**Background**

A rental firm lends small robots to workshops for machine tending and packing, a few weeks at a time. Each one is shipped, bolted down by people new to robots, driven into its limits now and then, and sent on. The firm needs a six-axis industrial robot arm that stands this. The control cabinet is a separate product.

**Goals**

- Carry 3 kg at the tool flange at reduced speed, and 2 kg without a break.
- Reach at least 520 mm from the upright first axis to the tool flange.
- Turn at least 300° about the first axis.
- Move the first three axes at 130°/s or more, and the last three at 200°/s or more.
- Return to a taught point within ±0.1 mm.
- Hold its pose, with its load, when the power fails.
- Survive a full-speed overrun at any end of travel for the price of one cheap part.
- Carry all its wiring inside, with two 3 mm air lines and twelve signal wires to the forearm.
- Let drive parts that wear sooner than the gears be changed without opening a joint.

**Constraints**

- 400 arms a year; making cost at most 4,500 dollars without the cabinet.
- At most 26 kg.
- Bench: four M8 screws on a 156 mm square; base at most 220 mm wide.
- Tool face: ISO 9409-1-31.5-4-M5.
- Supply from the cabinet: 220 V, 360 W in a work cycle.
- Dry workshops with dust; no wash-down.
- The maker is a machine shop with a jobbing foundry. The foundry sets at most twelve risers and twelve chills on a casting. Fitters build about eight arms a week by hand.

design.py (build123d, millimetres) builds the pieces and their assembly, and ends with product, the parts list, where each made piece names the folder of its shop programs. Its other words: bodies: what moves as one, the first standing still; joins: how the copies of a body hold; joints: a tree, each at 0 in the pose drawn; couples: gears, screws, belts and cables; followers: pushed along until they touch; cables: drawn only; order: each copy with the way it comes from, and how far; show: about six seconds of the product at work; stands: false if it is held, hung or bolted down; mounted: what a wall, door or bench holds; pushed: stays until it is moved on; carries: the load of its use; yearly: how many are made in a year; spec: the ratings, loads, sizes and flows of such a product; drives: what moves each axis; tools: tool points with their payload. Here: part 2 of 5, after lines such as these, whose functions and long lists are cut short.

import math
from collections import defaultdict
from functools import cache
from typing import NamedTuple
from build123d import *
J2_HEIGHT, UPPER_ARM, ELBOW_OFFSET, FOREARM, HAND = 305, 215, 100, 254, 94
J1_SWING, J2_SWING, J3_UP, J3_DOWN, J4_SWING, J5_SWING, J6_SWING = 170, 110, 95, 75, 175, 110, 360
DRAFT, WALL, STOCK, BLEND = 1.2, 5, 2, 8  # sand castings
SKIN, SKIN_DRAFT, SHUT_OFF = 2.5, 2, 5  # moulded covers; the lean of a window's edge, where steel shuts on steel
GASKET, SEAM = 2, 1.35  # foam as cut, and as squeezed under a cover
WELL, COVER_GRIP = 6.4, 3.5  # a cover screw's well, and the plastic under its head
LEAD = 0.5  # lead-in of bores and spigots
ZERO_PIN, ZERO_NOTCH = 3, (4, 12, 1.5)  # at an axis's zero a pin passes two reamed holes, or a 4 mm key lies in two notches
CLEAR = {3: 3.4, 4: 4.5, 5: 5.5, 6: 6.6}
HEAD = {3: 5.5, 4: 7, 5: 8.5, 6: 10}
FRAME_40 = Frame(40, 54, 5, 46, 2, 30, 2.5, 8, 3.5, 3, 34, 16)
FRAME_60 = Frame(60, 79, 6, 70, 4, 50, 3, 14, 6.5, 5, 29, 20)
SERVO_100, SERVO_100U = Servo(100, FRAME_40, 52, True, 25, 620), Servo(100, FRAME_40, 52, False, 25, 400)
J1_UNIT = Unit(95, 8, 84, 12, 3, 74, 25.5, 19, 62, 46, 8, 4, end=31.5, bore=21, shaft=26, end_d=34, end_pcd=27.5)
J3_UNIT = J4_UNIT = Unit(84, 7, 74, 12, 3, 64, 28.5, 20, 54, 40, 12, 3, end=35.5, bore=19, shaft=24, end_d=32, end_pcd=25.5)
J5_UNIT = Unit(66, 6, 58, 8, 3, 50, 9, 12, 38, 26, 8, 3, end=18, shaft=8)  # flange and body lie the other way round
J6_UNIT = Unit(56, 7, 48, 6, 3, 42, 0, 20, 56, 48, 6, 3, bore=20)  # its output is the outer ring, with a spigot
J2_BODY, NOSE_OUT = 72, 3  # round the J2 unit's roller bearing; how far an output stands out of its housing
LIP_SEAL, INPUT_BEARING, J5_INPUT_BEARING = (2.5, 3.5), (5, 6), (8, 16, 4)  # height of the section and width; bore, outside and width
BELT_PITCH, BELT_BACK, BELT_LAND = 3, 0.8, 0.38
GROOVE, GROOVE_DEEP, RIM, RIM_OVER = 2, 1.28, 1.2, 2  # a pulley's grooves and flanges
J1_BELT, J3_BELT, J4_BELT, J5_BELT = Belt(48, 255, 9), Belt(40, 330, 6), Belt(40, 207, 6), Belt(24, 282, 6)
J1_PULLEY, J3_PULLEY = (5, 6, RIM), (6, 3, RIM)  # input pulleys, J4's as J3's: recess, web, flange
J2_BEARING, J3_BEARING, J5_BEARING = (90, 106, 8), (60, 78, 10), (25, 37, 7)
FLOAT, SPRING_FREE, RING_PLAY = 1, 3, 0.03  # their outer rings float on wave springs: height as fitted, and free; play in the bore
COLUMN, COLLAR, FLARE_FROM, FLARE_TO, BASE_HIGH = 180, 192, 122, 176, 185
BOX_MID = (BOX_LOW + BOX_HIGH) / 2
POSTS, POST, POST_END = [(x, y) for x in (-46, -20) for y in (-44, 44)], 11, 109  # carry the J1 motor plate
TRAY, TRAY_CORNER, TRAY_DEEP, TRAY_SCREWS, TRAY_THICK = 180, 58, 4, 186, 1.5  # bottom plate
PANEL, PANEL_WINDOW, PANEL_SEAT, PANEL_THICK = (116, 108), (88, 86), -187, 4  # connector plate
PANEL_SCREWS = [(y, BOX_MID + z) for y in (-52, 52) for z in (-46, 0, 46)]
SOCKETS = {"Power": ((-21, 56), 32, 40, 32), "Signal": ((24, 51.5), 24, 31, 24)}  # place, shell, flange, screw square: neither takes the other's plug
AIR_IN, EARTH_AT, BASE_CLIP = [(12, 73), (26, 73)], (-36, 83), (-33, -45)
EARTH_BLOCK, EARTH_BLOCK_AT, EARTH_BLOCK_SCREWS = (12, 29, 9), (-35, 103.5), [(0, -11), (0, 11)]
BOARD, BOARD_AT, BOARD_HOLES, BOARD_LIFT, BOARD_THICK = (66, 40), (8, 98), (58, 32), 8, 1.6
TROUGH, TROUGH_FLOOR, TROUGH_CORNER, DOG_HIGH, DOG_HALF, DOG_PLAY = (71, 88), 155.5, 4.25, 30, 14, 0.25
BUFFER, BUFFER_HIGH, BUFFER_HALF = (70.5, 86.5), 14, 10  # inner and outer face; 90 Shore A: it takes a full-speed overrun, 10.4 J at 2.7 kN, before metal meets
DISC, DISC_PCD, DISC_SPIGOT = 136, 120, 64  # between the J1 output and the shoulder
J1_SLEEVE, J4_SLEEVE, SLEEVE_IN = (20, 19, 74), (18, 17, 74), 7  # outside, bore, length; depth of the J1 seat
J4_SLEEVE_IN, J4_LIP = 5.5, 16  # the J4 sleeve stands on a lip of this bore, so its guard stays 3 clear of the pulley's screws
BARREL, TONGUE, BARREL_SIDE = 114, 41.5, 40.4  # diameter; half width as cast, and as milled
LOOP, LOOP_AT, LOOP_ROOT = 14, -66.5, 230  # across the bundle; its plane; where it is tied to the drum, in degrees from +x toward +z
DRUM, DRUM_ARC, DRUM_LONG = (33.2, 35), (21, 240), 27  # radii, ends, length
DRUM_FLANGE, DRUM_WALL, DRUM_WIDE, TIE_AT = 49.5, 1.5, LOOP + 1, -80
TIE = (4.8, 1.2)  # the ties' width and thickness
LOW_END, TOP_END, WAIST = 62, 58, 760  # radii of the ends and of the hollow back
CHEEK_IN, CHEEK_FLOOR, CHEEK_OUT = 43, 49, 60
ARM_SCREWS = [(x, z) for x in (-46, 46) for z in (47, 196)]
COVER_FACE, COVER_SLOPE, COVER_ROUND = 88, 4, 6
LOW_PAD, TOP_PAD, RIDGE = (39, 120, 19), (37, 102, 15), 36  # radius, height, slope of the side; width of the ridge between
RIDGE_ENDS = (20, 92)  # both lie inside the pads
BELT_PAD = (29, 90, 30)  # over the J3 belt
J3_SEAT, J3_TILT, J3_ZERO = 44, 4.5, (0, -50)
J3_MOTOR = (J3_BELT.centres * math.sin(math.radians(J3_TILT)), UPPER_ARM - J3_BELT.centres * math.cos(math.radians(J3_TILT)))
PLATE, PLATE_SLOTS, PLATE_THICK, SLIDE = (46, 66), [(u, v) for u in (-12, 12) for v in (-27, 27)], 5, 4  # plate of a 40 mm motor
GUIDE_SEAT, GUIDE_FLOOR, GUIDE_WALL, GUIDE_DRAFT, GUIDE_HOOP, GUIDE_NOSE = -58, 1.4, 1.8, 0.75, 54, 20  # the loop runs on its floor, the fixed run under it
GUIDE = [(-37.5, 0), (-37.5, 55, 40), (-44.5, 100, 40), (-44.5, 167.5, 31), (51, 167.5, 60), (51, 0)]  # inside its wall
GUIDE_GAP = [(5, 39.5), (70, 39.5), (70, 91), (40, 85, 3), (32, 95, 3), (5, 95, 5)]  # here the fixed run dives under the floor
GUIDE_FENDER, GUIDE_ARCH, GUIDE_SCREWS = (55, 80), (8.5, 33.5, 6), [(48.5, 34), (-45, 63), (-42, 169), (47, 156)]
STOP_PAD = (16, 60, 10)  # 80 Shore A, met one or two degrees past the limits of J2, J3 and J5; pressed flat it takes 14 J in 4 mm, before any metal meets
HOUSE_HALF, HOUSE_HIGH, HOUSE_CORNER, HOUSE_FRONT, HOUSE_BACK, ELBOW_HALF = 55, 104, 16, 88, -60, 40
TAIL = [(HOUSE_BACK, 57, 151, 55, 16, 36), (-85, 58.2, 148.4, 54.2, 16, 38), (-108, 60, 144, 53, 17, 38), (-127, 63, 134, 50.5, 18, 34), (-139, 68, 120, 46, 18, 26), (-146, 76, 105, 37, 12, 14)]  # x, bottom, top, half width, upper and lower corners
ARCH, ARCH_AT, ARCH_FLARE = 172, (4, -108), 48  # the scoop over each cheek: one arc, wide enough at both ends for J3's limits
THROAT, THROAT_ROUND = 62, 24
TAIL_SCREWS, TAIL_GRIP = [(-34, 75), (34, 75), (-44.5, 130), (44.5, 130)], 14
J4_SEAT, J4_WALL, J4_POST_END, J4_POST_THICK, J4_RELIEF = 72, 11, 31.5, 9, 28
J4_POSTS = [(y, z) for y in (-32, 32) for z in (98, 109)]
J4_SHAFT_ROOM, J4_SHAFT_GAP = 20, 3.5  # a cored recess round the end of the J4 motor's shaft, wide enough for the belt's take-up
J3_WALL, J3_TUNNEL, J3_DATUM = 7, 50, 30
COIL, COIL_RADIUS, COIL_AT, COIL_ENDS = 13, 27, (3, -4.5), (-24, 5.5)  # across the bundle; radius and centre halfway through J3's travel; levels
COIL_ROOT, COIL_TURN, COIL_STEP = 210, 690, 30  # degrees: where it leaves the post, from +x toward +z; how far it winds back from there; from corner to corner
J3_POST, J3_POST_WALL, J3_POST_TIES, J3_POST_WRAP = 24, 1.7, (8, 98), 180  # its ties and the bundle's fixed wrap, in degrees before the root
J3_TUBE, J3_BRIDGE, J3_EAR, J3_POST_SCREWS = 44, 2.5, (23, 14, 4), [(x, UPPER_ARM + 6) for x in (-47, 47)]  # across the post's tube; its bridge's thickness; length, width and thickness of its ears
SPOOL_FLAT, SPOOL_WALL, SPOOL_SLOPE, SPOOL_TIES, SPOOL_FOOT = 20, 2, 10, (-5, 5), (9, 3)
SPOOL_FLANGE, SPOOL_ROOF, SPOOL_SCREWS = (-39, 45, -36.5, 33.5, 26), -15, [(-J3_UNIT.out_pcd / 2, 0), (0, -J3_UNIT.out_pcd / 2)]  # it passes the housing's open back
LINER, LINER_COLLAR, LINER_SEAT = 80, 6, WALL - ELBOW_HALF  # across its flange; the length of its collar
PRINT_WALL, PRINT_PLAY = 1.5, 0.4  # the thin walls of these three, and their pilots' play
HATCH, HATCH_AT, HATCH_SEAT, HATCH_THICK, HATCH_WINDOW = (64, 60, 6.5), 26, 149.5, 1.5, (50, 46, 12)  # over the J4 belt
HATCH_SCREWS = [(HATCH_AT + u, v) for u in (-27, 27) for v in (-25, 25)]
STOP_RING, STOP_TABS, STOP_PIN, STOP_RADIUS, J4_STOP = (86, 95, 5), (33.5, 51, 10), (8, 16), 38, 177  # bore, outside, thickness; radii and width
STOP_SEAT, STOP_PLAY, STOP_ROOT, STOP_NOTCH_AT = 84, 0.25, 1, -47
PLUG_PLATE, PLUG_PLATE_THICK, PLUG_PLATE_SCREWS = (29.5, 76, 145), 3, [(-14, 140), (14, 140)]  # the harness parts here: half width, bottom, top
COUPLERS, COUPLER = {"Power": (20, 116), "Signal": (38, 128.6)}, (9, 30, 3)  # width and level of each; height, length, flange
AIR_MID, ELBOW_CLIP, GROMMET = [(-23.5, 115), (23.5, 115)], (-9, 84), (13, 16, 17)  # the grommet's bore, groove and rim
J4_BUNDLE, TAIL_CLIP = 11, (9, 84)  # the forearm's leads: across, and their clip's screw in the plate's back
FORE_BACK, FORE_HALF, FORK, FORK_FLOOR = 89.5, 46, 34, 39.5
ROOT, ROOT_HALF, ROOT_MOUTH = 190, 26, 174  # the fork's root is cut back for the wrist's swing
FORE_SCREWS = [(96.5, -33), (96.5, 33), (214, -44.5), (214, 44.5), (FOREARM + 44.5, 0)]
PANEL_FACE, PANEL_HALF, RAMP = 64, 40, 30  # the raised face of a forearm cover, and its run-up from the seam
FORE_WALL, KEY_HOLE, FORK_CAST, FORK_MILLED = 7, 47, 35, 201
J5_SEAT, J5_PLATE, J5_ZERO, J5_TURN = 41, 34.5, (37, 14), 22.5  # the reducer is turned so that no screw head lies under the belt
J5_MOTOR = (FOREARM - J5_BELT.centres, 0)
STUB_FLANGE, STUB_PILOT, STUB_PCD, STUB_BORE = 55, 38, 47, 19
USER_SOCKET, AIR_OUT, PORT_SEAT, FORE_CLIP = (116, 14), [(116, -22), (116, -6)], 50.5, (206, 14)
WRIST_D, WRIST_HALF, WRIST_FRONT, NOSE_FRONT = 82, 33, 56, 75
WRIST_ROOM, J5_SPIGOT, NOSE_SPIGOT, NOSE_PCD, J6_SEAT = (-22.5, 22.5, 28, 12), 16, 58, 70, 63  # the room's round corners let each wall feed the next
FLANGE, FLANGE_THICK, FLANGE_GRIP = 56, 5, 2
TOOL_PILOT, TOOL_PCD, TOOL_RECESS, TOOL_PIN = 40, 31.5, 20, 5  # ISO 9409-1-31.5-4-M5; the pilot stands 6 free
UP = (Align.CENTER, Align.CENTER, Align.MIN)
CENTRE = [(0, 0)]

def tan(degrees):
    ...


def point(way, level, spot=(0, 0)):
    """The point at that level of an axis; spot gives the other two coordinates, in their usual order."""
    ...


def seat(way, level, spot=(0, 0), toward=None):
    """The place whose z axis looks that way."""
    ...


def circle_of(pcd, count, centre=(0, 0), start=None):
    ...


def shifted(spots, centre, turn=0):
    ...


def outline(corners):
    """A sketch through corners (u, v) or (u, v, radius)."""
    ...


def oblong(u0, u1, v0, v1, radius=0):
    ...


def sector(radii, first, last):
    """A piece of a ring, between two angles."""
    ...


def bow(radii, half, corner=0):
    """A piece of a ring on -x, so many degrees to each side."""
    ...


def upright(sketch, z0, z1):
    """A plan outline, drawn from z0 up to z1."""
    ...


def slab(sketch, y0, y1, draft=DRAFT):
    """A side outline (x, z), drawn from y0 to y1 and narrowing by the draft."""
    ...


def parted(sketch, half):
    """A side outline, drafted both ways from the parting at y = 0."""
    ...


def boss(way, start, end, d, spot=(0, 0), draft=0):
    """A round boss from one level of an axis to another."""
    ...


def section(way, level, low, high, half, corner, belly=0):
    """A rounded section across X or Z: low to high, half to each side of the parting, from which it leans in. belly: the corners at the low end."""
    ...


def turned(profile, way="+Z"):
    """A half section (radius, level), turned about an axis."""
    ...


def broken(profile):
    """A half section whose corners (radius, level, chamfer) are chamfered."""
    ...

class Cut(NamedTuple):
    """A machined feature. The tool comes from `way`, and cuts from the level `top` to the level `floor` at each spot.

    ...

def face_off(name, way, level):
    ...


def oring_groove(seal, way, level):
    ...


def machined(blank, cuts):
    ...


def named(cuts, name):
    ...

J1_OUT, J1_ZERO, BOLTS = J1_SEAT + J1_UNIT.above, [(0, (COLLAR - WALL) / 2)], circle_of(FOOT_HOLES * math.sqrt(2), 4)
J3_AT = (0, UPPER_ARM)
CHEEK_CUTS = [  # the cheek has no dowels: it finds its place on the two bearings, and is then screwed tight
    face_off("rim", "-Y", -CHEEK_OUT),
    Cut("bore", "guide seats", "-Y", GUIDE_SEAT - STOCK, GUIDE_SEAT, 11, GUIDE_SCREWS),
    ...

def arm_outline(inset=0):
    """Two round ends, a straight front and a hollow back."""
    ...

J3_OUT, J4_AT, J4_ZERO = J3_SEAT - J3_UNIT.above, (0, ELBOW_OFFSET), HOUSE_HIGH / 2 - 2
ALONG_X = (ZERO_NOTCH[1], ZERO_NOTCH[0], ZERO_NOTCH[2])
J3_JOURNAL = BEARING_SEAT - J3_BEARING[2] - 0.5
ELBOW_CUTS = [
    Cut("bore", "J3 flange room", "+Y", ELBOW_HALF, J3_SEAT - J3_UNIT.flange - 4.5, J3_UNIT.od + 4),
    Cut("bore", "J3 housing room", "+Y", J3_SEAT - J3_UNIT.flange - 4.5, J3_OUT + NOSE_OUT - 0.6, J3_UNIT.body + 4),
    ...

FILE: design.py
def house(inset, back, front):
    """The straight part of the housing, between two levels of x."""
    low, high, (_, tail_low, tail_high, _, _, belly) = ELBOW_OFFSET - HOUSE_HIGH / 2, ELBOW_OFFSET + HOUSE_HIGH / 2, TAIL[0]
    shares = [(x, (HOUSE_FRONT - x) / (HOUSE_FRONT - HOUSE_BACK)) for x in (back, front)]
    return Solid.make_loft([section("X", x, low + (tail_low - low) * f + inset, high + (tail_high - high) * f - inset, HOUSE_HALF - inset, HOUSE_CORNER - inset,
                                    HOUSE_CORNER + (belly - HOUSE_CORNER) * f - inset).outer_wire() for x, f in shares], ruled=True)


def tongue_outline(inset=0):
    """Barrel, with a step in front, and the throat that sweeps up to the housing."""
    r, front, low = BARREL / 2 - inset, THROAT - inset, ELBOW_OFFSET - HOUSE_HIGH / 2
    with BuildSketch() as sketch:
        Circle(r)
        if inset:
            add(oblong(-r, r, 0, low + 25))
        else:
            add(outline([(-r, 0), (front, 0, 2), (front, low + 2, THROAT_ROUND), (HOUSE_FRONT - 1, low + 2), (HOUSE_FRONT - 1, low + 20), (-r, low + 20)]))
    return sketch.sketch


def arches(inset=0):
    spread = 20 * tan(ARCH_FLARE)
    return [turned([(0, ELBOW_HALF - inset), (ARCH + inset, ELBOW_HALF - inset), (ARCH + inset + spread, ELBOW_HALF + 20 - inset), (0, ELBOW_HALF + 20 - inset)], way).moved(Pos(ARCH_AT[0], 0, ARCH_AT[1])) for way in ("+Y", "-Y")]


@cache
def elbow_body():
    over = STOCK + HOUSE_HALF * tan(DRAFT)
    with BuildPart() as body:
        add(house(0, HOUSE_BACK - 5, HOUSE_FRONT + 5))
        add(parted(oblong(HOUSE_BACK - over, HOUSE_FRONT + over, 0, 2 * ELBOW_OFFSET), 60), mode=Mode.INTERSECT)
        add(arches(), mode=Mode.SUBTRACT)
        add(parted(tongue_outline(), ELBOW_HALF))
        add(boss("+Y", -ELBOW_HALF, J3_JOURNAL - STOCK, J3_BEARING[0] + 9, draft=3))
    return body.part


def wall_lug(y, z, half):
    """From the nearer side wall to a screw."""
    return oblong(*sorted((y - math.copysign(half, y), y + math.copysign(30, y))), z - half, z + half, half - 0.5)


@cache
def elbow_core():
    """Housing and tongue, with prints at the back, the front and both sides."""
    wall, bulkhead, sill = WALL - 0.5, J4_SEAT - J4_WALL, TAIL[0][1] + 2
    with BuildPart() as core:
        add(house(wall, HOUSE_BACK - 30, bulkhead))
        add(arches(wall), mode=Mode.SUBTRACT)
        add(parted(tongue_outline(WALL), ELBOW_HALF - WALL))
        add(turned([(0, J3_OUT - J3_WALL - STOCK), (J3_UNIT.body / 2 + 4, J3_OUT - J3_WALL - STOCK, 4), (J3_UNIT.body / 2 + 7, J3_OUT + 3), (BARREL / 2 - 2, J3_OUT + 3), (BARREL / 2 - 2, ELBOW_HALF), (0, ELBOW_HALF)], "+Y"), mode=Mode.SUBTRACT)
        add(turned([(0, J3_JOURNAL - 25), (J3_TUNNEL / 2 - 1.5, J3_JOURNAL - 25), (J3_TUNNEL / 2 - 1.5, 0), (J3_DATUM / 2 - STOCK, 0), (J3_DATUM / 2 - STOCK, J3_OUT + NOSE_OUT + 1), (J3_UNIT.body / 2, J3_OUT + NOSE_OUT + 1), (J3_UNIT.body / 2, J3_OUT + 10),
                    (J3_UNIT.od / 2, J3_OUT + 10), (J3_UNIT.od / 2, ELBOW_HALF + 25), (0, ELBOW_HALF + 25)], "+Y"))
        add(boss("+X", bulkhead - 1, J4_SEAT + STOCK, J4_UNIT.body - 2 * STOCK, J4_AT))
        add(boss("+X", J4_SEAT + STOCK, HOUSE_FRONT + 28, J4_UNIT.od - 2, J4_AT))
        add(boss("+Z", sill + 6, sill - 6, 2 * J4_RELIEF + 12, (J4_RELIEF + WALL - BARREL / 2, 0), 35))  # the J4 motor's back is tipped out over the sill
        shaft_end = J4_POST_END - PLATE_THICK + SERVO_100U.shaft
        add(boss("+X", shaft_end - 1, shaft_end + J4_SHAFT_GAP, J4_SHAFT_ROOM, J4_MOTOR, 10))
        for y, z in J4_POSTS:  # lugs for the motor plate
            extrude(Plane.YZ.offset(J4_POST_END + 1.5) * wall_lug(y, z, 6), amount=J4_POST_THICK - 1.5, dir=(1, 0, 0), mode=Mode.SUBTRACT)
            add(boss("+X", J4_POST_END - STOCK, J4_POST_END + 2, 10.5, (y, z)), mode=Mode.SUBTRACT)
        for lug in [wall_lug(y, z, 5) for y, z in TAIL_SCREWS] + [oblong(y - 5, y + 5, z - 5, z + 30, 4.5) for y, z in PLUG_PLATE_SCREWS]:
            extrude(Plane.YZ.offset(HOUSE_BACK - 5) * lug, amount=17, dir=(1, 0, 0), mode=Mode.SUBTRACT)
        add(upright(oblong(HATCH_AT - HATCH[0] / 2 - 2, bulkhead + 1, -HATCH[1] / 2 - 2, HATCH[1] / 2 + 2, 6), HATCH_SEAT - 5, HATCH_SEAT + 10), mode=Mode.SUBTRACT)
        long, wide, corner = HATCH_WINDOW
        add(upright(oblong(HATCH_AT - long / 2, HATCH_AT + long / 2, -wide / 2, wide / 2, corner), HATCH_SEAT - 10, HATCH_SEAT + 25))
    return core.part


def make_elbow_housing():
    return machined(elbow_body() - elbow_core(), ELBOW_CUTS)


# ---------------------------------------------------------------- forearm
J4_OUT, J5_AT, PIN_IN = J4_SEAT + J4_UNIT.above, (FOREARM, 0), 11
J4_SLEEVE_END, J5_PLATE_SCREWS = J4_OUT + J4_SLEEVE_IN, shifted(PLATE_SLOTS, J5_MOTOR)
FOREARM_CUTS = [
    face_off("far rim", "+Y", FORE_HALF),
    Cut("bore", "J5 seat", "+Y", FORE_HALF, J5_SEAT, J5_UNIT.od + 6, [J5_AT]),
    Cut("bore", "J5 bore", "+Y", J5_SEAT, FORK - STOCK, J5_UNIT.body, [J5_AT], fit=True, through=True),
    Cut("pocket", "motor plate seat", "+Y", J5_PLATE + 1.5, J5_PLATE, spots=[J5_MOTOR], size=(PLATE[0] + SLIDE + 2, PLATE[1] + 4, 6.5)),
    Cut("tap", "J5 reducer", "+Y", J5_SEAT, FORK - STOCK, J5_UNIT.screw, shifted(circle_of(J5_UNIT.pcd, J5_UNIT.screws), J5_AT, J5_TURN), through=True),
    Cut("tap", "motor plate", "+Y", J5_PLATE, J5_PLATE - 7, 4, J5_PLATE_SCREWS, through=True),
    Cut("tap", "far cover", "+Y", FORE_HALF, FORE_HALF - 7.5, 3, FORE_SCREWS),
    Cut("ream", "zero hole", "+Y", FORK_FLOOR, FORK - STOCK, ZERO_PIN, shifted([J5_ZERO], J5_AT), through=True),
    face_off("near rim", "-Y", -FORE_HALF),
    Cut("bore", "stub bore", "-Y", -FORE_HALF, STOCK - FORK, STUB_PILOT, [J5_AT], fit=True, through=True),
    Cut("pocket", "screw seat", "-Y", -FORE_HALF, 27, spots=[(J4_OUT + FORE_WALL + 10, 0)], size=(20, 62, 9.5)),
    Cut("tap", "stub", "-Y", -FORE_HALF, 6 - FORE_HALF, 3, circle_of(STUB_PCD, 4, J5_AT)),
    Cut("tap", "near cover", "-Y", -FORE_HALF, 7.5 - FORE_HALF, 3, FORE_SCREWS),
    Cut("tap", "clip", "-Y", -FORE_HALF, 7.5 - FORE_HALF, 4, [FORE_CLIP]),
    face_off("back", "-X", FORE_BACK),
    Cut("bore", "J4 pilot", "-X", FORE_BACK, J4_OUT, J4_UNIT.out, fit=True),
    Cut("bore", "sleeve seat", "-X", J4_OUT, J4_SLEEVE_END, J4_SLEEVE[0] + 0.06, fit=True),
    Cut("bore", "cable way", "-X", J4_SLEEVE_END, J4_OUT + FORE_WALL + 1.5, J4_LIP, through=True),
    Cut("hole", "J4 output", "-X", J4_OUT, J4_OUT + FORE_WALL + 1.5, CLEAR[3], circle_of(J4_UNIT.out_pcd, J4_UNIT.out_screws), through=True),
    Cut("ream", "stop pin", "-X", FORE_BACK, FORE_BACK + PIN_IN, STOP_PIN[0], [(STOP_RADIUS, 0)]),
    Cut("pocket", "port seat", "+Z", HOUSE_HIGH / 2, PORT_SEAT, spots=[(USER_SOCKET[0], -3)], size=(20, 56, 9.5)),
    Cut("pocket", "zero notch", "+Z", HOUSE_HIGH / 2, J4_ZERO, spots=[(FORE_BACK, 0)], size=ALONG_X),
    *[Cut("pocket", "fork", way, side * HOUSE_HIGH / 2, -side * 0.5, spots=[(FORK_MILLED + 55, 0)], size=(129, 2 * FORK, 9.5)) for way, side in (("+Z", 1), ("-Z", -1))],
    Cut("tap", "user socket", "+Z", PORT_SEAT, PORT_SEAT - 7, 12, [USER_SOCKET], through=True),
    Cut("tap", "air", "+Z", PORT_SEAT, PORT_SEAT - 7, 8, AIR_OUT, through=True),
]


def fore_outline(inset=0, back=FORE_BACK):
    """Straight, and round about J5."""
    r = HOUSE_HIGH / 2 - inset
    with BuildSketch() as sketch:
        with BuildLine():
            Polyline((FOREARM, r), (back, r), (back, -r), (FOREARM, -r))
            ThreePointArc((FOREARM, -r), (FOREARM + r, 0), (FOREARM, r))
        make_face()
    return sketch.sketch


def fork_gap(half, grow=0):
    """The gap between the cheeks; its root is cut back at top and bottom."""
    high = HOUSE_HIGH / 2 + 20
    mouth = ROOT - (ROOT - ROOT_MOUTH) * (high - ROOT_HALF) / (HOUSE_HIGH / 2 - ROOT_HALF)
    sketch = outline([(ROOT - grow, ROOT_HALF, 8), (mouth - grow, high), (FOREARM + high, high), (FOREARM + high, -high), (mouth - grow, -high), (ROOT - grow, -ROOT_HALF, 8)])
    gap = slab(sketch, -half, half, 0)
    return gap.fillet(5 + grow, [e for e in gap.edges() if abs(abs(e.center().Y) - half) < 0.01 and e.center().X < ROOT + 1])


@cache
def forearm_body():
    with BuildPart() as body:
        add(parted(fore_outline(back=FORE_BACK - STOCK - 1), FORE_HALF + STOCK))
    return body.part


@cache
def forearm_core():
    """Fork gap, motor room and the trays on both sides."""
    top, inside, (mx, _) = FORE_HALF + STOCK, J4_OUT + FORE_WALL - 1.5, J5_MOTOR
    room = fore_outline(WALL + 0.5, inside)
    with BuildPart() as core:
        add(slab(room, -top - 20, top + 20, 0))
        add(fork_gap(FORK_FLOOR, FORK_FLOOR - FORK), mode=Mode.SUBTRACT)
        add(slab(oblong(mx - 25, ROOT, -60, 60), J5_PLATE - 7, J5_PLATE + 1.5, 0), mode=Mode.SUBTRACT)  # shelf for the motor plate
        add(slab(oblong(mx - 22.5, mx + 29, -22, 22, 4), J5_PLATE - 8, J5_PLATE + 2, 0))
        add(slab(oblong(inside - 1, USER_SOCKET[0] + 12, PORT_SEAT - 7, 60), -34, 28, 0), mode=Mode.SUBTRACT)
        add(boss("+X", inside - 1, inside + 3, J4_UNIT.out_pcd + 11), mode=Mode.SUBTRACT)
        add(boss("+X", inside - 1, FORE_BACK + PIN_IN + 5.5, 15, (STOP_RADIUS, 0)), mode=Mode.SUBTRACT)
        add(boss("+Y", FORK, J5_SEAT + STOCK, J5_UNIT.od + 4, J5_AT), mode=Mode.SUBTRACT)
        add(boss("+Y", -FORK, -top, STUB_FLANGE + 2, J5_AT), mode=Mode.SUBTRACT)
        add(boss("+Y", -FORK, -top, 12, FORE_CLIP), mode=Mode.SUBTRACT)
        add([boss("+Y", -top, top, 10, spot) for spot in FORE_SCREWS], mode=Mode.SUBTRACT)
        add(fork_gap(FORK_CAST))
        add([slab(fore_outline(-0.5, FORK_MILLED), side * (FORK - STOCK), side * (FORK_CAST + 1), 0) for side in (-1, 1)], mode=Mode.SUBTRACT)  # stock on the fork's faces
        add(boss("+X", ROOT - 12, ROOT + 1, KEY_HOLE))
        add(boss("+Y", 0, top + 1, J5_UNIT.body - 2 * STOCK, J5_AT))
        add(boss("+Y", 0, -top - 1, STUB_PILOT - 2 * STOCK, J5_AT))
    return core.part


def make_forearm():
    return machined(forearm_body() - forearm_core(), FOREARM_CUTS)


# ---------------------------------------------------------------- wrist body
J5_OUT = J5_SEAT - J5_UNIT.above
NOSE_SCREWS = [(side * NOSE_PCD / 2 * math.sin(math.radians(22)), up * NOSE_PCD / 2 * math.cos(math.radians(22))) for side in (-1, 1) for up in (-1, 1)]
WRIST_CUTS = [
    face_off("far side", "+Y", WRIST_HALF),
    Cut("bore", "J5 housing room", "+Y", WRIST_HALF, J5_OUT + NOSE_OUT - 0.6, J5_UNIT.body + 2),
    Cut("bore", "J5 seat", "+Y", J5_OUT + NOSE_OUT - 0.6, J5_OUT, J5_UNIT.out + 1),
    Cut("bore", "J5 pilot", "+Y", J5_OUT, WRIST_ROOM[1], J5_SPIGOT, fit=True, through=True),  # finished from the bearing's side, in line with its seat
    Cut("hole", "J5 output", "+Y", J5_OUT, WRIST_ROOM[1], CLEAR[3], circle_of(J5_UNIT.out_pcd, J5_UNIT.out_screws), through=True),
    Cut("ream", "zero hole", "+Y", WRIST_HALF, WRIST_HALF - 5, ZERO_PIN, [J5_ZERO]),
    face_off("near side", "-Y", -WRIST_HALF),
    Cut("bore", "screw seat", "-Y", -WRIST_HALF, J5_OUT - 4.5, J5_BEARING[1] - 3.5),
    Cut("bore", "bearing", "-Y", -WRIST_HALF, J5_BEARING[2] + FLOAT - WRIST_HALF, J5_BEARING[1] + RING_PLAY, fit=True),
    face_off("front", "+X", WRIST_FRONT),
    Cut("bore", "nose pilot", "+X", WRIST_FRONT, WRIST_FRONT - 3.5, NOSE_SPIGOT, fit=True),
    Cut("tap", "nose", "+X", WRIST_FRONT, WRIST_FRONT - 8, 3, NOSE_SCREWS),
]


def capsule(r, front):
    with BuildPart() as part:
        with BuildSketch():
            with BuildLine():
                Polyline((0, r), (front, r), (front, 0), (-r, 0))
                RadiusArc((-r, 0), (0, r), r)
            make_face()
        revolve(axis=Axis.X)
    return part.part


@cache
def wrist_body():
    with BuildPart() as body:
        add(capsule(WRIST_D / 2, WRIST_FRONT + 5))
        add(parted(oblong(-WRIST_D, WRIST_FRONT + STOCK + 0.5, -WRIST_D, WRIST_D), WRIST_HALF + 1.5), mode=Mode.INTERSECT)
    return body.part


@cache
def wrist_core():
    near, far, high, corner = WRIST_ROOM
    with BuildPart() as core:
        extrude(Plane.YZ.offset(-WRIST_D) * oblong(near, far, -high, high, corner), amount=WRIST_D + WRIST_FRONT + 25, dir=(1, 0, 0))
        add(capsule(WRIST_D / 2 - WALL, WRIST_FRONT + 30), mode=Mode.INTERSECT)
        add(boss("+Y", 0, -WRIST_HALF - 22, J5_BEARING[1] - 7))
    return core.part


def make_wrist_body():
    return machined(wrist_body() - wrist_core(), WRIST_CUTS)


# ================================================================ moulded covers
def cover_solid(outer, way, face, screws, grip=COVER_GRIP):
    """A cover, still solid, with its screw wells; `face` is the level of the casting under it."""
    well = turned([(0, -1), (CLEAR[3] / 2, -1), (CLEAR[3] / 2 + 0.15, grip), (WELL / 2, grip), (WELL / 2 + 100 * tan(1), grip + 100), (0, grip + 100)])
    with BuildPart() as solid:
        add(outer)
        add([seat(way, face, spot) * well for spot in screws], mode=Mode.SUBTRACT)
    return solid.part


def cover_shell(solid, room, way, face, screws):
    """Hollows it round the wells, and adds the collars that limit the gasket's squeeze."""
    tube = turned([(0, SEAM), (WELL / 2 + 1.8, SEAM), (WELL / 2 + 1.8 + 100 * tan(1), 100), (0, 100)])
    collar = turned([(CLEAR[3] / 2, 0), (WELL / 2, 0), (WELL / 2, SEAM), (CLEAR[3] / 2 + 0.06, SEAM)])
    with BuildPart() as shell:
        add(solid)
        add(room.cut(*[seat(way, face, spot) * tube for spot in screws]), mode=Mode.SUBTRACT)
        add([seat(way, face, spot) * collar for spot in screws])
    return shell.part


def pad(side, ends, size, wall):
    """A raised pad with sloping sides: round, or drawn out between two ends."""
    radius, height, slope = size
    foot = radius - wall / math.cos(math.radians(slope)) + (height - CHEEK_OUT - 7) * tan(slope)
    with BuildSketch() as sketch:
        if len(ends) == 1:
            with Locations(*ends):
                Circle(foot)
        else:
            middle = (Vector(*ends[0]) + Vector(*ends[1])) / 2
            SlotCenterPoint(middle, ends[0], 2 * foot)
    raised = slab(sketch.sketch, side * (CHEEK_OUT + 7), side * (height - wall), slope)
    return raised.fillet(5 - wall, raised.faces().sort_by(Axis.Y)[-1 if side > 0 else 0].edges())


def arm_cover_form(side, wall=0):
    """The wedge of an arm cover, or the room in it."""
    face = Plane((0, side * (COVER_FACE - wall), 0), z_dir=(0, side, tan(COVER_SLOPE)))
    wedge = slab(arm_outline(0.8 + wall), side * (CHEEK_OUT + SEAM - bool(wall)), side * (COVER_FACE + 10), SKIN_DRAFT).split(face, Keep.BOTTOM)
    wedge = wedge.fillet(COVER_ROUND - wall, wedge.faces().filter_by(face)[0].edges())
    with BuildPart() as form:
        add(wedge)
        if side > 0:
            add(pad(side, [J3_AT, J3_MOTOR], BELT_PAD, wall))
        else:
            add(pad(side, CENTRE, LOW_PAD, wall))
            add(pad(side, [J3_MOTOR], TOP_PAD, wall))
            ramp = Plane((0, 1 + wall - LOW_PAD[1], 28), z_dir=(0, -1, (LOW_PAD[1] - TOP_PAD[1]) / 58))
            ridge = slab(Rot(0, 0, -J3_TILT) * oblong(wall - RIDGE / 2 - 10, RIDGE / 2 + 10 - wall, *RIDGE_ENDS), -CHEEK_OUT - 15, -LOW_PAD[1] - 5, 15).split(ramp, Keep.BOTTOM)
            add(ridge.fillet(5 - wall, ridge.faces().filter_by(ramp)[0].edges().sort_by(Axis.X)[::3]))
        if not wall:
            fillet([edge for f in form.faces().filter_by(face) for wire in f.inner_wires() for edge in wire.edges()], 3)
    return form.part


@cache
def arm_cover_solid(side):
    return cover_solid(arm_cover_form(side), "+Y" if side > 0 else "-Y", side * CHEEK_OUT, ARM_SCREWS)


def make_cable_cover():
    return cover_shell(arm_cover_solid(-1), arm_cover_form(-1, SKIN), "-Y", -CHEEK_OUT, ARM_SCREWS)

def make_belt_cover():
    return cover_shell(arm_cover_solid(1), arm_cover_form(1, SKIN), "+Y", CHEEK_OUT, ARM_SCREWS)


def fore_cover_form(wall=0):
    """One section, straight along the forearm and turned about J5; it runs down to the elbow's width at the seam."""
    rim, r, top = FORE_HALF + SEAM - bool(wall), HOUSE_HIGH / 2 - 1.4 - wall, PANEL_FACE - wall
    edge = [(r, rim), (r - 0.2, FORE_HALF + 6 - 0.4 * wall, 7 - wall), (PANEL_HALF - 0.4 * wall, top, 8 - wall)]
    with BuildPart() as form:
        add(turned([(0, rim), *edge, (0, top)], "+Y").moved(Pos(FOREARM, 0, 0)).split(Plane.YZ.offset(FOREARM)))
        extrude(Plane((FOREARM, 0, 0), (0, 0, 1), (-1, 0, 0)) * outline([*edge, *((-c[0], *c[1:]) for c in edge[::-1])]), amount=FOREARM - 80, dir=(-1, 0, 0))
        split(bisect_by=Plane((FORE_BACK + wall, FORE_HALF, 0), z_dir=(1, -tan(SKIN_DRAFT), 0)))
        split(bisect_by=Plane((FORE_BACK, HOUSE_HALF - wall, 0), z_dir=(PANEL_FACE - HOUSE_HALF, -RAMP, 0)))
        if wall:  # the end wall blends into roof and sides
            fillet(form.faces().sort_by(Axis.X)[0].edges().sort_by(Axis.Y)[1:], wall / 2)
    return form.part


@cache
def forearm_cover_solid():
    return cover_solid(fore_cover_form(), "+Y", FORE_HALF, FORE_SCREWS)


def make_forearm_cover():
    return cover_shell(forearm_cover_solid(), fore_cover_form(SKIN), "+Y", FORE_HALF, FORE_SCREWS)


def tail_form(wall=0):
    rows = [(TAIL[0][0] - SEAM + bool(wall), *TAIL[0][1:]), *TAIL[1:]]
    shift = (0, 0, 0.3, 0.6, 0.9, 1)  # how much of the wall lies along x at each row
    inset = (1, 1, 1, 0.85, 0.6, 0.4)
    return Solid.make_loft([section("X", x + wall * a, low + wall * b, high - wall * b, half - wall * b, corner - wall * b, belly - wall * b).outer_wire()
                            for (x, low, high, half, corner, belly), a, b in zip(rows, shift, inset)])


@cache
def elbow_cover_solid():
    return cover_solid(tail_form(), "-X", HOUSE_BACK, TAIL_SCREWS, TAIL_GRIP)


def make_elbow_cover():
    return cover_shell(elbow_cover_solid(), tail_form(SKIN), "-X", HOUSE_BACK, TAIL_SCREWS)


def guide_room(grow=0):
    """A hoop round the drum, a waist past the cover's screw, and a bay in which the loop rises."""
    with BuildSketch() as room:
        Circle(GUIDE_HOOP + grow)
        add(outline([(x + math.copysign(1, x) * grow, z + grow, *(r + grow for r in radius)) for x, z, *radius in GUIDE]))
        fillet(room.vertices().sort_by_distance((GUIDE[0][0], GUIDE_GAP[0][1], 0))[0], GUIDE_NOSE - grow)
    return room.sketch


@cache
def cable_guide_solid():
    """Its wall keeps the loop off casting and cover; its floor and fender keep it off the fixed run."""
    (left, _), (right, _), (_, high) = GUIDE_GAP[:3]
    floor, top = GUIDE_SEAT - GUIDE_FLOOR, -COVER_FACE - 2
    outside, mouth = guide_room(GUIDE_WALL), guide_room((floor - top) * tan(GUIDE_DRAFT))
    with BuildSketch() as ears:
        for spot in GUIDE_SCREWS:
            SlotCenterPoint(Vector(spot) + (Vector(J3_MOTOR) - Vector(spot)).normalized() * 8, spot, 9)
    with BuildPart() as guide:
        add(slab(outside, GUIDE_SEAT, top, GUIDE_DRAFT))
        add([slab(plan, top, floor, GUIDE_DRAFT) for plan in (mouth, oblong(left, right, GUIDE_SCREWS[0][1] - 6, high))], mode=Mode.SUBTRACT)
        add(slab(oblong(left - 0.2 - GUIDE_WALL, left - 0.2, *GUIDE_FENDER, 0.7), floor, top, GUIDE_DRAFT))
        split(bisect_by=Plane((0, SKIN + 1 - COVER_FACE, 0), z_dir=(0, -1, tan(COVER_SLOPE))), keep=Keep.BOTTOM)
        add([slab(ear, GUIDE_SEAT, floor) for ear in ears.faces()])
        add(slab(outline(GUIDE_GAP), floor, GUIDE_SEAT), mode=Mode.SUBTRACT)
        add(boss("+Y", floor, GUIDE_SEAT, 2 * DRUM_FLANGE + 3, draft=DRAFT), mode=Mode.SUBTRACT)
        add([boss("+Y", floor, GUIDE_SEAT, CLEAR[3] + 0.4, spot, DRAFT) for spot in GUIDE_SCREWS], mode=Mode.SUBTRACT)
    return guide.part


def guide_arch():
    """The fixed run leaves by this arch in the wall. It leans in on all four sides."""
    left, right, high = GUIDE_ARCH
    with BuildPart() as arch:
        add(slab(oblong(left, right, J3_MOTOR[1], UPPER_ARM), GUIDE_SEAT, GUIDE_SEAT - high, SHUT_OFF))
        add(slab(guide_room(2 * GUIDE_WALL), GUIDE_SEAT, GUIDE_SEAT - high, SHUT_OFF), mode=Mode.INTERSECT)
        add(slab(guide_room(-4.5), GUIDE_SEAT - high, GUIDE_SEAT, SHUT_OFF), mode=Mode.SUBTRACT)
    return arch.part


def make_cable_guide():
    with BuildPart() as guide:
        add(cable_guide_solid())
        add(guide_arch(), mode=Mode.SUBTRACT)
    return guide.part


# ================================================================ cut from sheet; each lies on z = 0
def flat(sketch, thickness, cuts=()):
    with BuildPart() as part:
        extrude(sketch, amount=thickness, dir=(0, 0, 1))
    return machined(part.part, cuts)


def gasket(outer, inner, screws=(), ear=0):
    """A ring with an ear round each screw's collar."""
    with BuildSketch() as sketch:
        add(outer)
        add(inner, mode=Mode.SUBTRACT)
        if screws:
            with Locations(*[(u + math.copysign(ear / 2, u), v) for u, v in screws]):
                RectangleRounded(WELL + 5.2 + ear, WELL + 5.2, 4)
            with Locations(*screws):
                Circle(WELL / 2 + 0.3, mode=Mode.SUBTRACT)
            add(outer, mode=Mode.INTERSECT)
    return flat(sketch.sketch, GASKET)


def make_arm_gasket():
    return gasket(arm_outline(1), arm_outline(WALL), ARM_SCREWS, 9)


def make_forearm_gasket():
    return gasket(fore_outline(1.6, FORE_BACK + 0.3), fore_outline(WALL + 0.5, FORE_BACK + 4.5), FORE_SCREWS)


def make_elbow_gasket():
    _, low, high, half, corner, belly = TAIL[0]
    return gasket(*(outline([(side * (half - inset), z, r - inset) for side, z, r in ((-1, low + inset + 0.3, belly), (1, low + inset + 0.3, belly), (1, high - inset - 0.5, corner), (-1, high - inset - 0.5, corner))])
                    for inset in (0.6, 4.5)))


def make_panel_gasket():
    return gasket(*(oblong(-PANEL_WINDOW[0] / 2 - b, PANEL_WINDOW[0] / 2 + b, -PANEL_WINDOW[1] / 2 - b, PANEL_WINDOW[1] / 2 + b, b + 0.5) for b in (4, 0.5)))


def make_hatch_gasket():
    long, wide, corner = HATCH_WINDOW
    return gasket(*(oblong(-long / 2 - b, long / 2 + b, -wide / 2 - b, wide / 2 + b, corner + b) for b in (4, 0.5)))


def make_bottom_gasket():
    """It lies inside the bottom plate's screws."""
    return ring(COLUMN - 2 * WALL + 1, COLUMN - 2 * WALL + 8, 0, GASKET)


STOP_PAD_CORNERS = [(u * STOP_PAD[0] / 2, v * STOP_PAD[1] / 2, 3) for u, v in ((-1, -1), (1, -1), (1, 1), (-1, 1))]


def make_stop_pad():
    return flat(outline(STOP_PAD_CORNERS), STOP_PAD[2])


def bottom_plate_outline():
    with BuildSketch() as sketch:
        RectangleRounded(TRAY - 1, TRAY - 1, TRAY_CORNER - 0.5)
        with Locations(*circle_of(TRAY_SCREWS, 4)):
            Circle(CLEAR[4] / 2, mode=Mode.SUBTRACT)
    return sketch.sketch


def make_bottom_plate():
    return flat(bottom_plate_outline(), TRAY_THICK)


SOCKET_HOLES = [spot for at, _, _, square in SOCKETS.values() for spot in circle_of(square * math.sqrt(2), 4, at)]
BOARD_SCREWS = [(u * BOARD_HOLES[0] / 2, v * BOARD_HOLES[1] / 2) for u in (-1, 1) for v in (-1, 1)]
PANEL_TAPS = [Cut("tap", name, "+Z", PANEL_THICK, 0, d, spots, through=True) for name, d, spots in
              (("sockets", 3, SOCKET_HOLES), ("board", 3, shifted(BOARD_SCREWS, BOARD_AT)), ("earth", 4, [EARTH_AT]),
               ("earth block", 3, shifted(EARTH_BLOCK_SCREWS, EARTH_BLOCK_AT)), ("air", 8, AIR_IN))]


def connector_plate_outline():
    with BuildSketch() as sketch:
        with Locations((0, BOX_MID)):
            RectangleRounded(PANEL[0] - 1, PANEL[1] - 1, 7.5)
        with Locations(*PANEL_SCREWS):
            Circle(CLEAR[4] / 2, mode=Mode.SUBTRACT)
        for at, shell, _, _ in SOCKETS.values():
            with Locations(at):
                Circle(shell / 2 + 0.2, mode=Mode.SUBTRACT)
    return sketch.sketch


def make_connector_plate():
    return flat(connector_plate_outline(), PANEL_THICK, PANEL_TAPS)


def coupler_screws(width, level=0):
    return [(side * (width / 2 + 4), level) for side in (-1, 1)]


PLUG_PLATE_TAPS = [Cut("tap", "couplers", "+Z", PLUG_PLATE_THICK, 0, 3, [spot for size in COUPLERS.values() for spot in coupler_screws(*size)], through=True),
                   Cut("tap", "air", "+Z", PLUG_PLATE_THICK, 0, 8, AIR_MID, through=True),
                   Cut("tap", "clips", "+Z", PLUG_PLATE_THICK, 0, 4, [ELBOW_CLIP, TAIL_CLIP], through=True)]


def plug_plate_outline():
    """Windows for the couplers, and a slotted eye for the grommet on J4's axis. A key passes beside it to set the J4 belt."""
    half, low, high = PLUG_PLATE
    with BuildSketch() as sketch:
        side = [(half - 10, low, 4), (half, low + 20, 4), (half, high, 4)]
        add(outline([*side, *((-u, v, r) for u, v, r in side[::-1])]))
        for width, level in COUPLERS.values():
            with Locations((0, level)):
                RectangleRounded(width + 0.6, COUPLER[0] + 0.6, 0.5, mode=Mode.SUBTRACT)
        with Locations(J4_AT):
            Circle(GROMMET[1] / 2, mode=Mode.SUBTRACT)
            Rectangle(5, ELBOW_OFFSET, align=(Align.CENTER, Align.MAX), mode=Mode.SUBTRACT)
        with Locations(*PLUG_PLATE_SCREWS):
            Circle(CLEAR[3] / 2, mode=Mode.SUBTRACT)
    return sketch.sketch


def make_plug_plate():
    return flat(plug_plate_outline(), PLUG_PLATE_THICK, PLUG_PLATE_TAPS)


def hatch_outline():
    long, wide, corner = HATCH
    with BuildSketch() as sketch:
        with Locations((HATCH_AT, 0)):
            RectangleRounded(long - 1, wide - 1, corner - 0.5)
        with Locations(*HATCH_SCREWS):
            Circle(CLEAR[3] / 2, mode=Mode.SUBTRACT)
    return sketch.sketch


def make_hatch():
    return flat(hatch_outline(), HATCH_THICK)


def stop_ring_outline():
    """Both tabs lie on -x. The ring bears the drive's peak; in a crash it bends before the reducer is harmed, and is renewed."""
    (bore, outside, _), (inner, outer, wide) = STOP_RING, STOP_TABS
    with BuildSketch() as sketch:
        Circle(outside / 2)
        Circle(bore / 2, mode=Mode.SUBTRACT)
        add(oblong(-outer, -inner, -wide / 2, wide / 2, 0.5))
        fillet(sketch.vertices().filter_by_position(Axis.X, 1 - outer, -1 - inner), STOP_ROOT)
    return sketch.sketch


def make_stop_ring():
    return flat(stop_ring_outline(), STOP_RING[2])


def motor_plate(shape, frame, slots, turn=0, eyes=()):
    """Centred on the motor; the slots let it slide to tighten the belt, pulled by a spring balance or pushed by a force gauge."""
    with BuildSketch() as sketch:
        add(shape)
        Circle(frame.pilot / 2 + 0.1, mode=Mode.SUBTRACT)
        with Locations(*slots):
            SlotCenterToCenter(SLIDE, CLEAR[4], rotation=turn, mode=Mode.SUBTRACT)
        for eye in eyes:
            with Locations(eye):
                Circle(2.5, mode=Mode.SUBTRACT)
    return sketch.sketch


J1_PLATE_THICK, J1_MOTOR, J4_MOTOR = 4, (-J1_BELT.centres, 0), (0, ELBOW_OFFSET - J4_BELT.centres)
J1_PLATE_TAPS = [Cut("tap", "motor and clip", "+Z", J1_PLATE_THICK, 0, 4, [*circle_of(FRAME_60.pcd, 4), (BASE_CLIP[0] - J1_MOTOR[0], BASE_CLIP[1])], through=True)]
PLATE_TAPS = [Cut("tap", "motor", "+Z", PLATE_THICK, 0, 4, circle_of(FRAME_40.pcd, 4), through=True)]


def j1_plate_outline():
    half = [(44, 18, 2), (44, 51, 4), (1, 51, 4), (1, 32, 4), (-31, 32, 4), (-31, 17, 4), (-48, 4, 3)]
    shape = outline([(34, 18, 4), *half, *((c[0], -c[1], c[2]) for c in half[::-1]), (34, -18, 4)])
    return motor_plate(shape, FRAME_60, shifted(POSTS, (-J1_MOTOR[0], 0)), eyes=[(-42, 0)])


def j4_plate_outline():
    top = J4_POSTS[1][1] - J4_MOTOR[1] + 7
    half = [(22, -21, 3), (22, 22, 3), (37.5, 33, 3), (37.5, top, 4), (26, top, 3), (26, 38, 5), (10, 25, 5)]
    return motor_plate(outline([*half, *((-c[0], *c[1:]) for c in half[::-1])]), FRAME_40, shifted(J4_POSTS, (0, -J4_MOTOR[1])), 90)


def motor_plate_outline():
    return motor_plate(oblong(-PLATE[0] / 2, PLATE[0] / 2, -PLATE[1] / 2, PLATE[1] / 2, 5), FRAME_40, PLATE_SLOTS)


def make_j1_motor_plate():
    return flat(j1_plate_outline(), J1_PLATE_THICK, J1_PLATE_TAPS)


def make_j4_motor_plate():
    return flat(j4_plate_outline(), PLATE_THICK, PLATE_TAPS)


def make_motor_plate():
    return flat(motor_plate_outline(), PLATE_THICK, PLATE_TAPS)


def motor_section(frame):
    """A motor's body: a square with its corners taken off for the screws."""
    across = frame.pcd - HEAD[4] - 1
    with BuildSketch() as sketch:
        Rectangle(frame.square, frame.square)
        Rectangle(across, across, rotation=45, mode=Mode.INTERSECT)
    return sketch.sketch


def make_cable_saddle():
    """Printed: an open drum with two flanges, the loop's plane on z = 0. Four ribs key it to the motor, and air passes under it."""
    (first_end, last_end), low, a = DRUM_ARC, -DRUM_WIDE / 2 - DRUM_WALL, FRAME_60.square / 2
    with BuildPart() as saddle:
        with BuildSketch(Plane.XY.offset(low)):
            add(sector(DRUM, first_end, last_end))
            with PolarLocations(a + 1.5, 2, 90, 180), Locations((0, -8), (0, 8)):
                Rectangle(3, 2)
        extrude(amount=DRUM_LONG, dir=(0, 0, 1))
        for level in (low, DRUM_WIDE / 2):
            add(upright(sector((DRUM[0], DRUM_FLANGE), first_end, LOOP_ROOT - 8), level, level + DRUM_WALL))
        add(upright(sector((DRUM[0], DRUM[1] + 1), first_end, last_end), low + DRUM_LONG - DRUM_WALL, low + DRUM_LONG))
        with Locations(Rot(0, 0, LOOP_ROOT)), Locations(*[(DRUM[1], 0, side * (LOOP / 2 + 1)) for side in (-1, 1)]):
            Box(6, TIE[0] + 0.6, 2.4, mode=Mode.SUBTRACT)  # slots for the loop's tie
    return saddle.part


J3_HALFWAY, WRAP = (J3_UP - J3_DOWN) / 2, (J3_POST + COIL) / 2
J3_POST_AT = shifted(shifted([(COIL_RADIUS - WRAP, 0)], COIL_AT, COIL_ROOT), J3_AT, J3_HALFWAY)[0]
SPOOL_AT = seat("-Y", COIL_ENDS[1], COIL_AT) * Rot(0, 0, COIL_ROOT - COIL_TURN) * Pos(COIL_RADIUS - WRAP, SPOOL_TIES[0] - TIE[0] / 2)  # x looks at the bundle
POST_TIE_PLACES = [seat("-Y", COIL_ENDS[0], J3_POST_AT) * Rot(0, 0, COIL_ROOT + J3_HALFWAY + turn) * Rot(90, 0, 0) for turn in J3_POST_TIES]
SPOOL_TIE_PLACES = [SPOOL_AT * Pos(0, run) * Rot(-90, 0, 0) for run in SPOOL_TIES]


def tie_slots(places):
    """Each tie passes through the wall on one side of the bundle, and over the wall's end on the other."""
    slot = upright(oblong(J3_POST / 2 - 4.5, WRAP + 5, COIL / 2 - 0.2, COIL / 2 + 2.2), -TIE[0] / 2 - 0.3, TIE[0] / 2 + 0.3)
    return [place * slot for place in places]


def make_j3_cable_post():
    """Printed: a bridge piloted in the cheek's window, a tube that takes the bundle through the turning journal, and a hollow post through which its ties are drawn tight."""
    window, (long, wide, thick) = named(CHEEK_CUTS, "J3 window"), J3_EAR
    face, end, top, pilot, tube = window.floor, LINER_SEAT, COIL_ENDS[0] + COIL / 2, (window.d - PRINT_PLAY) / 2, J3_TUBE / 2
    with BuildSketch() as way:
        with Locations(J3_AT):
            Circle(tube - PRINT_WALL)
        with Locations(J3_POST_AT):
            Circle(J3_POST / 2, mode=Mode.SUBTRACT)
        fillet(way.vertices(), 2)
    with BuildPart() as post:
        add(Pos(0, 0, UPPER_ARM) * turned(broken([(0, face), (pilot, face), (pilot, face + J3_BRIDGE, LEAD), (tube, face + J3_BRIDGE), (tube, end, LEAD), (0, end)]), "+Y"))
        add(slab(Pos(*J3_AT) * oblong(-TOP_END, TOP_END, -tube - 2, tube + 2), face, end, 0), mode=Mode.INTERSECT)
        add(boss("+Y", end, top, J3_POST, J3_POST_AT))
        add([slab(way.sketch, face, end, 0), boss("+Y", face, top, J3_POST - 2 * J3_POST_WALL, J3_POST_AT)], mode=Mode.SUBTRACT)
        back, *_, tip = post.faces().filter_by(Plane.XZ).sort_by(Axis.Y)
        fillet([*tip.edges(), *back.inner_wires().edges()], LEAD)
        for x, z in J3_POST_SCREWS:
            ear = Pos(x, z) * Rot(0, 0, 180 * (x > 0)) * Pos(-4, 0)
            add(slab(ear * oblong(0, long, -wide / 2, wide / 2, 2), -CHEEK_OUT, -CHEEK_OUT - thick, 0))
            add(slab(ear * oblong(long - 5, long, -wide / 2, wide / 2, 2), face, -CHEEK_OUT, 0))
            add(boss("+Y", -CHEEK_OUT, -CHEEK_OUT - thick, CLEAR[3] + PRINT_PLAY, (x, z)), mode=Mode.SUBTRACT)
        add(tie_slots(POST_TIE_PLACES), mode=Mode.SUBTRACT)
    return post.part


def make_j3_cable_spool():
    """Printed: a flange over the J3 output's screws, a hub with a flat for two ties, and a roof that keeps the coil off the J4 motor."""
    face, foot, pilot = COIL_ENDS[1] + COIL / 2, J3_OUT - J3_WALL, (J3_TUNNEL - PRINT_PLAY) / 2
    back, (left, right, _, high, corner) = face + PRINT_WALL, SPOOL_FLANGE
    with BuildPart() as spool:
        with BuildSketch(Plane(SPOOL_AT).offset(-COIL / 2)):
            SlotCenterToCenter(SPOOL_FLAT, J3_POST, rotation=90)
            SlotCenterToCenter(SPOOL_FLAT, J3_POST - 2 * SPOOL_WALL, rotation=90, mode=Mode.SUBTRACT)
        extrude(amount=COIL + 1)
        split(bisect_by=Plane(SPOOL_AT * Pos(J3_POST / 2, 0, COIL / 2) * Rot(0, -SPOOL_SLOPE, 0)), keep=Keep.BOTTOM)  # the turn before passes over it
        fillet(spool.faces().filter_by(GeomType.PLANE).sort_by(Axis.Y)[0].edges(), 0.8)
        add(slab(oblong(*SPOOL_FLANGE), face, back, 0))
        roof = upright(outline([(left + corner, back), (left + corner, SPOOL_ROOF, 6), (right - corner, SPOOL_ROOF, 6), (right - corner, back)]), high - SPOOL_WALL, high)
        add(roof.fillet(1.2, roof.faces().sort_by(Axis.Z)[0].edges().sort_by(Axis.Y)[:-1]))
        add(turned(broken([(pilot - PRINT_WALL, back), (pilot, back), (pilot, foot, LEAD), (pilot - PRINT_WALL, foot)]), "+Y"))
        for spot in SPOOL_SCREWS:  # each foot stands between two screw heads
            with Locations(seat("+Y", back, spot, point("+Y", 0, spot))):
                Box(*SPOOL_FOOT, foot - back, align=UP)
            add(boss("+Y", face, foot, CLEAR[3], spot), mode=Mode.SUBTRACT)
        add(tie_slots(SPOOL_TIE_PLACES), mode=Mode.SUBTRACT)
    return spool.part


def make_j3_cable_liner():
    """Printed: its flange keeps the coil off the tongue's cast wall, which lies on z = 0."""
    pilot = (J3_TUNNEL - PRINT_PLAY) / 2
    bore = pilot - PRINT_WALL
    return turned(broken([(bore, -LINER_COLLAR), (pilot, -LINER_COLLAR, LEAD), (pilot, 0), (LINER / 2, 0), (LINER / 2, PRINT_WALL, LEAD), (bore, PRINT_WALL, LEAD)]))


CELL_HOLDER, HOLDER_PEGS = (-1.5, 8.5), 16.95
BOARD_INLET, BOARD_PLUGS, PLUG_HIGH = (27.5, 0), [(-17 + 15.5 * k, v) for v in (-6, -14.5) for k in range(3)], 6


def make_battery_board():
    with BuildSketch() as sketch:
        Rectangle(*BOARD)
        with Locations(*BOARD_SCREWS):
            Circle(1.6, mode=Mode.SUBTRACT)
        with Locations(*circle_of(HOLDER_PEGS, 2, CELL_HOLDER, 0)):
            Circle(1.6, mode=Mode.SUBTRACT)
    return flat(sketch.sketch, BOARD_THICK)


# ================================================================ turned pieces: half sections (radius, z, chamfer)
SLIP, DISC_SLIP = 0.015, 0.035  # off the radius of a spigot that slides in
DISC_UNDER, DISC_FACE = LEAD - NOSE_OUT, BASE_HIGH + 1 - J1_OUT
DISC_SECTION = broken([(J1_SLEEVE[0] / 2 + 0.03, SLEEVE_IN), (J1_SLEEVE[0] / 2 + 0.03, 0, LEAD), (J1_UNIT.out / 2, 0), (J1_UNIT.out / 2, DISC_UNDER, LEAD), (DISC / 2, DISC_UNDER, LEAD), (DISC / 2, DISC_FACE, LEAD),
                       (DISC_SPIGOT / 2 - DISC_SLIP, DISC_FACE), (DISC_SPIGOT / 2 - DISC_SLIP, DISC_FACE + 3, LEAD), (J1_SLEEVE[1] / 2, DISC_FACE + 3, 1.5), (J1_SLEEVE[1] / 2, SLEEVE_IN)])
DISC_CUTS = [Cut("hole", "J1 output", "+Z", DISC_FACE + 3, 0, CLEAR[4], circle_of(J1_UNIT.out_pcd, J1_UNIT.out_screws), through=True),
             Cut("hole", "shoulder", "+Z", DISC_FACE, DISC_UNDER, CLEAR[6], circle_of(DISC_PCD, 6), through=True)]

STUB_THICK, STUB_STEP = 3, FORE_HALF - WRIST_HALF
STUB_SECTION = broken([(STUB_BORE / 2, -STUB_THICK, 1.5), (STUB_FLANGE / 2, -STUB_THICK, LEAD), (STUB_FLANGE / 2, 0), (STUB_PILOT / 2 - SLIP, 0), (STUB_PILOT / 2 - SLIP, STUB_STEP - 1.5, LEAD), (J5_BEARING[0] / 2 + 1.5, STUB_STEP - 1.5),
                       (J5_BEARING[0] / 2 + 1.5, STUB_STEP), (J5_BEARING[0] / 2, STUB_STEP), (J5_BEARING[0] / 2, STUB_STEP + J5_BEARING[2], LEAD), (STUB_BORE / 2, STUB_STEP + J5_BEARING[2], 1)])
STUB_CUTS = [Cut("hole", "flange", "-Z", -STUB_THICK, 0, CLEAR[3], circle_of(STUB_PCD, 4), through=True)]

J6_MOTOR_SEAT, J6_OUT = WRIST_FRONT - 3, J6_SEAT + J6_UNIT.above
NOSE_SECTION = broken([(FRAME_40.pilot / 2, J6_MOTOR_SEAT, LEAD), (NOSE_SPIGOT / 2 - SLIP, J6_MOTOR_SEAT, LEAD), (NOSE_SPIGOT / 2 - SLIP, WRIST_FRONT), (WRIST_D / 2, WRIST_FRONT), (WRIST_D / 2 - 1, NOSE_FRONT, 1),
                       (J6_UNIT.out / 2 + LIP_SEAL[0], NOSE_FRONT, LEAD), (J6_UNIT.out / 2 + LIP_SEAL[0], NOSE_FRONT - LIP_SEAL[1]), (J6_UNIT.od / 2 + 0.6, NOSE_FRONT - LIP_SEAL[1]),
                       (J6_UNIT.od / 2 + 0.6, J6_SEAT + 5), (J6_UNIT.od / 2, J6_SEAT + 4), (J6_UNIT.od / 2, J6_SEAT), (FRAME_40.pilot / 2, J6_SEAT)])
NOSE_CUTS = [Cut("hole", "J6 reducer", "-Z", J6_MOTOR_SEAT, J6_SEAT, CLEAR[3], circle_of(J6_UNIT.pcd, J6_UNIT.screws, start=15), size=(6.5, 3.5), through=True),
             Cut("tap", "motor", "-Z", J6_MOTOR_SEAT, J6_SEAT, 4, circle_of(FRAME_40.pcd, 2, start=45), through=True),
             oring_groove("J6 motor", "-Z", J6_MOTOR_SEAT),
             oring_groove("J6", "+Z", J6_SEAT),
             Cut("pocket", "zero notch", "+Z", NOSE_FRONT, NOSE_FRONT - 2, spots=[(WRIST_D / 2 + 1.5, 0)], size=ALONG_X),
             Cut("hole", "wrist body", "+Z", NOSE_FRONT, WRIST_FRONT, CLEAR[3], [(z, y) for y, z in NOSE_SCREWS], size=(6, 5), through=True)]

FLANGE_FACE = HAND - J6_OUT
FLANGE_SECTION = broken([(TOOL_RECESS / 2, 0, LEAD), (FLANGE / 2, 0, 0.3), (FLANGE / 2, FLANGE_THICK, 0.3), (TOOL_PILOT / 2 - 0.01, FLANGE_THICK), (TOOL_PILOT / 2 - 0.01, FLANGE_FACE, LEAD), (TOOL_RECESS / 2, FLANGE_FACE, LEAD)])
FLANGE_CUTS = [Cut("hole", "J6 output", "+Z", FLANGE_THICK, 0, CLEAR[3], circle_of(J6_UNIT.out_pcd, J6_UNIT.out_screws), size=(6, FLANGE_THICK - FLANGE_GRIP), through=True),
               Cut("pocket", "zero notch", "+Z", FLANGE_THICK, FLANGE_THICK - 2, spots=[(FLANGE / 2 + 3.5, 0)], size=ALONG_X),
               Cut("tap", "tool", "+Z", FLANGE_FACE, 0, 5, circle_of(TOOL_PCD, 4), through=True),
               Cut("ream", "tool pin", "+Z", FLANGE_FACE, 0, TOOL_PIN, [(TOOL_PCD / 2, 0)], through=True)]


def make_output_disc():
    return machined(turned(DISC_SECTION), DISC_CUTS)


def make_wrist_stub():
    return machined(turned(STUB_SECTION), STUB_CUTS)


def make_wrist_nose():
    with BuildPart() as nose:
        add(turned(NOSE_SECTION))
        Box(2 * WRIST_D, 2 * WRIST_HALF, 2 * HAND, mode=Mode.INTERSECT)
    return machined(nose.part, NOSE_CUTS)


def make_tool_flange():
    return machined(turned(FLANGE_SECTION), FLANGE_CUTS)


def sleeve(size):
    outside, bore, long = size
    with BuildPart() as tube:
        Cylinder(outside / 2, long, align=UP)
        Hole(bore / 2)
    return tube.part


def make_buffer():
    """Its ends point to J1's axis."""
    with BuildPart() as block:
        with BuildSketch():
            add(outline([(-x, side * x * tan(BUFFER_HALF)) for side in (-1, 1) for x in BUFFER[::side]]))
        extrude(amount=BUFFER_HIGH, dir=(0, 0, 1))
    return block.part


def dog_outline():
    return bow((TROUGH[0] + DOG_PLAY, TROUGH[1] - DOG_PLAY), DOG_HALF, TROUGH_CORNER + DOG_PLAY)


def make_stop_dog():
    return flat(dog_outline(), DOG_HIGH)


def make_j1_sleeve():
    return sleeve(J1_SLEEVE)


def make_j4_sleeve():
    return sleeve(J4_SLEEVE)


def grooves(belt, low, high):
    """The gaps between a pulley's teeth; one lies on +x."""
    with BuildPart() as gaps:
        with BuildSketch(Plane.XY.offset(low)):
            with PolarLocations(belt.radius - BELT_LAND - GROOVE_DEEP + 1.25, belt.teeth):
                SlotOverall(2.5, GROOVE)
        extrude(amount=high - low)
    return gaps.solids()


def input_pulley_section(unit, belt, size):
    """It is centred on the reducer's input end, whose face lies on z = 0."""
    recess, web, flange = size
    tip = belt.radius - BELT_LAND
    return broken([(unit.bore / 2, 0), (unit.end_d / 2, 0), (unit.end_d / 2, recess, 0.3), (tip + RIM_OVER, recess), (tip + RIM_OVER, recess - flange), (tip, recess - flange), (tip, -web, LEAD), (unit.bore / 2, -web, 0.3)])

def input_pulley_cuts(unit, size):
    return [Cut("hole", "input end", "-Z", -size[1], 0, CLEAR[3], circle_of(unit.end_pcd, 6), through=True)]


def input_pulley(unit, belt, size):
    recess, web, flange = size
    with BuildPart() as pulley:
        add(turned(input_pulley_section(unit, belt, size)))
        add(grooves(belt, -web, recess - flange), mode=Mode.SUBTRACT)
        with Locations(*circle_of(unit.end_pcd, 6)):
            Cylinder(CLEAR[3] / 2, web, align=(Align.CENTER, Align.CENTER, Align.MAX), mode=Mode.SUBTRACT)
    return pulley.part


def make_j1_pulley():
    return input_pulley(J1_UNIT, J1_BELT, J1_PULLEY)


def make_j3_pulley():
    return input_pulley(J3_UNIT, J3_BELT, J3_PULLEY)
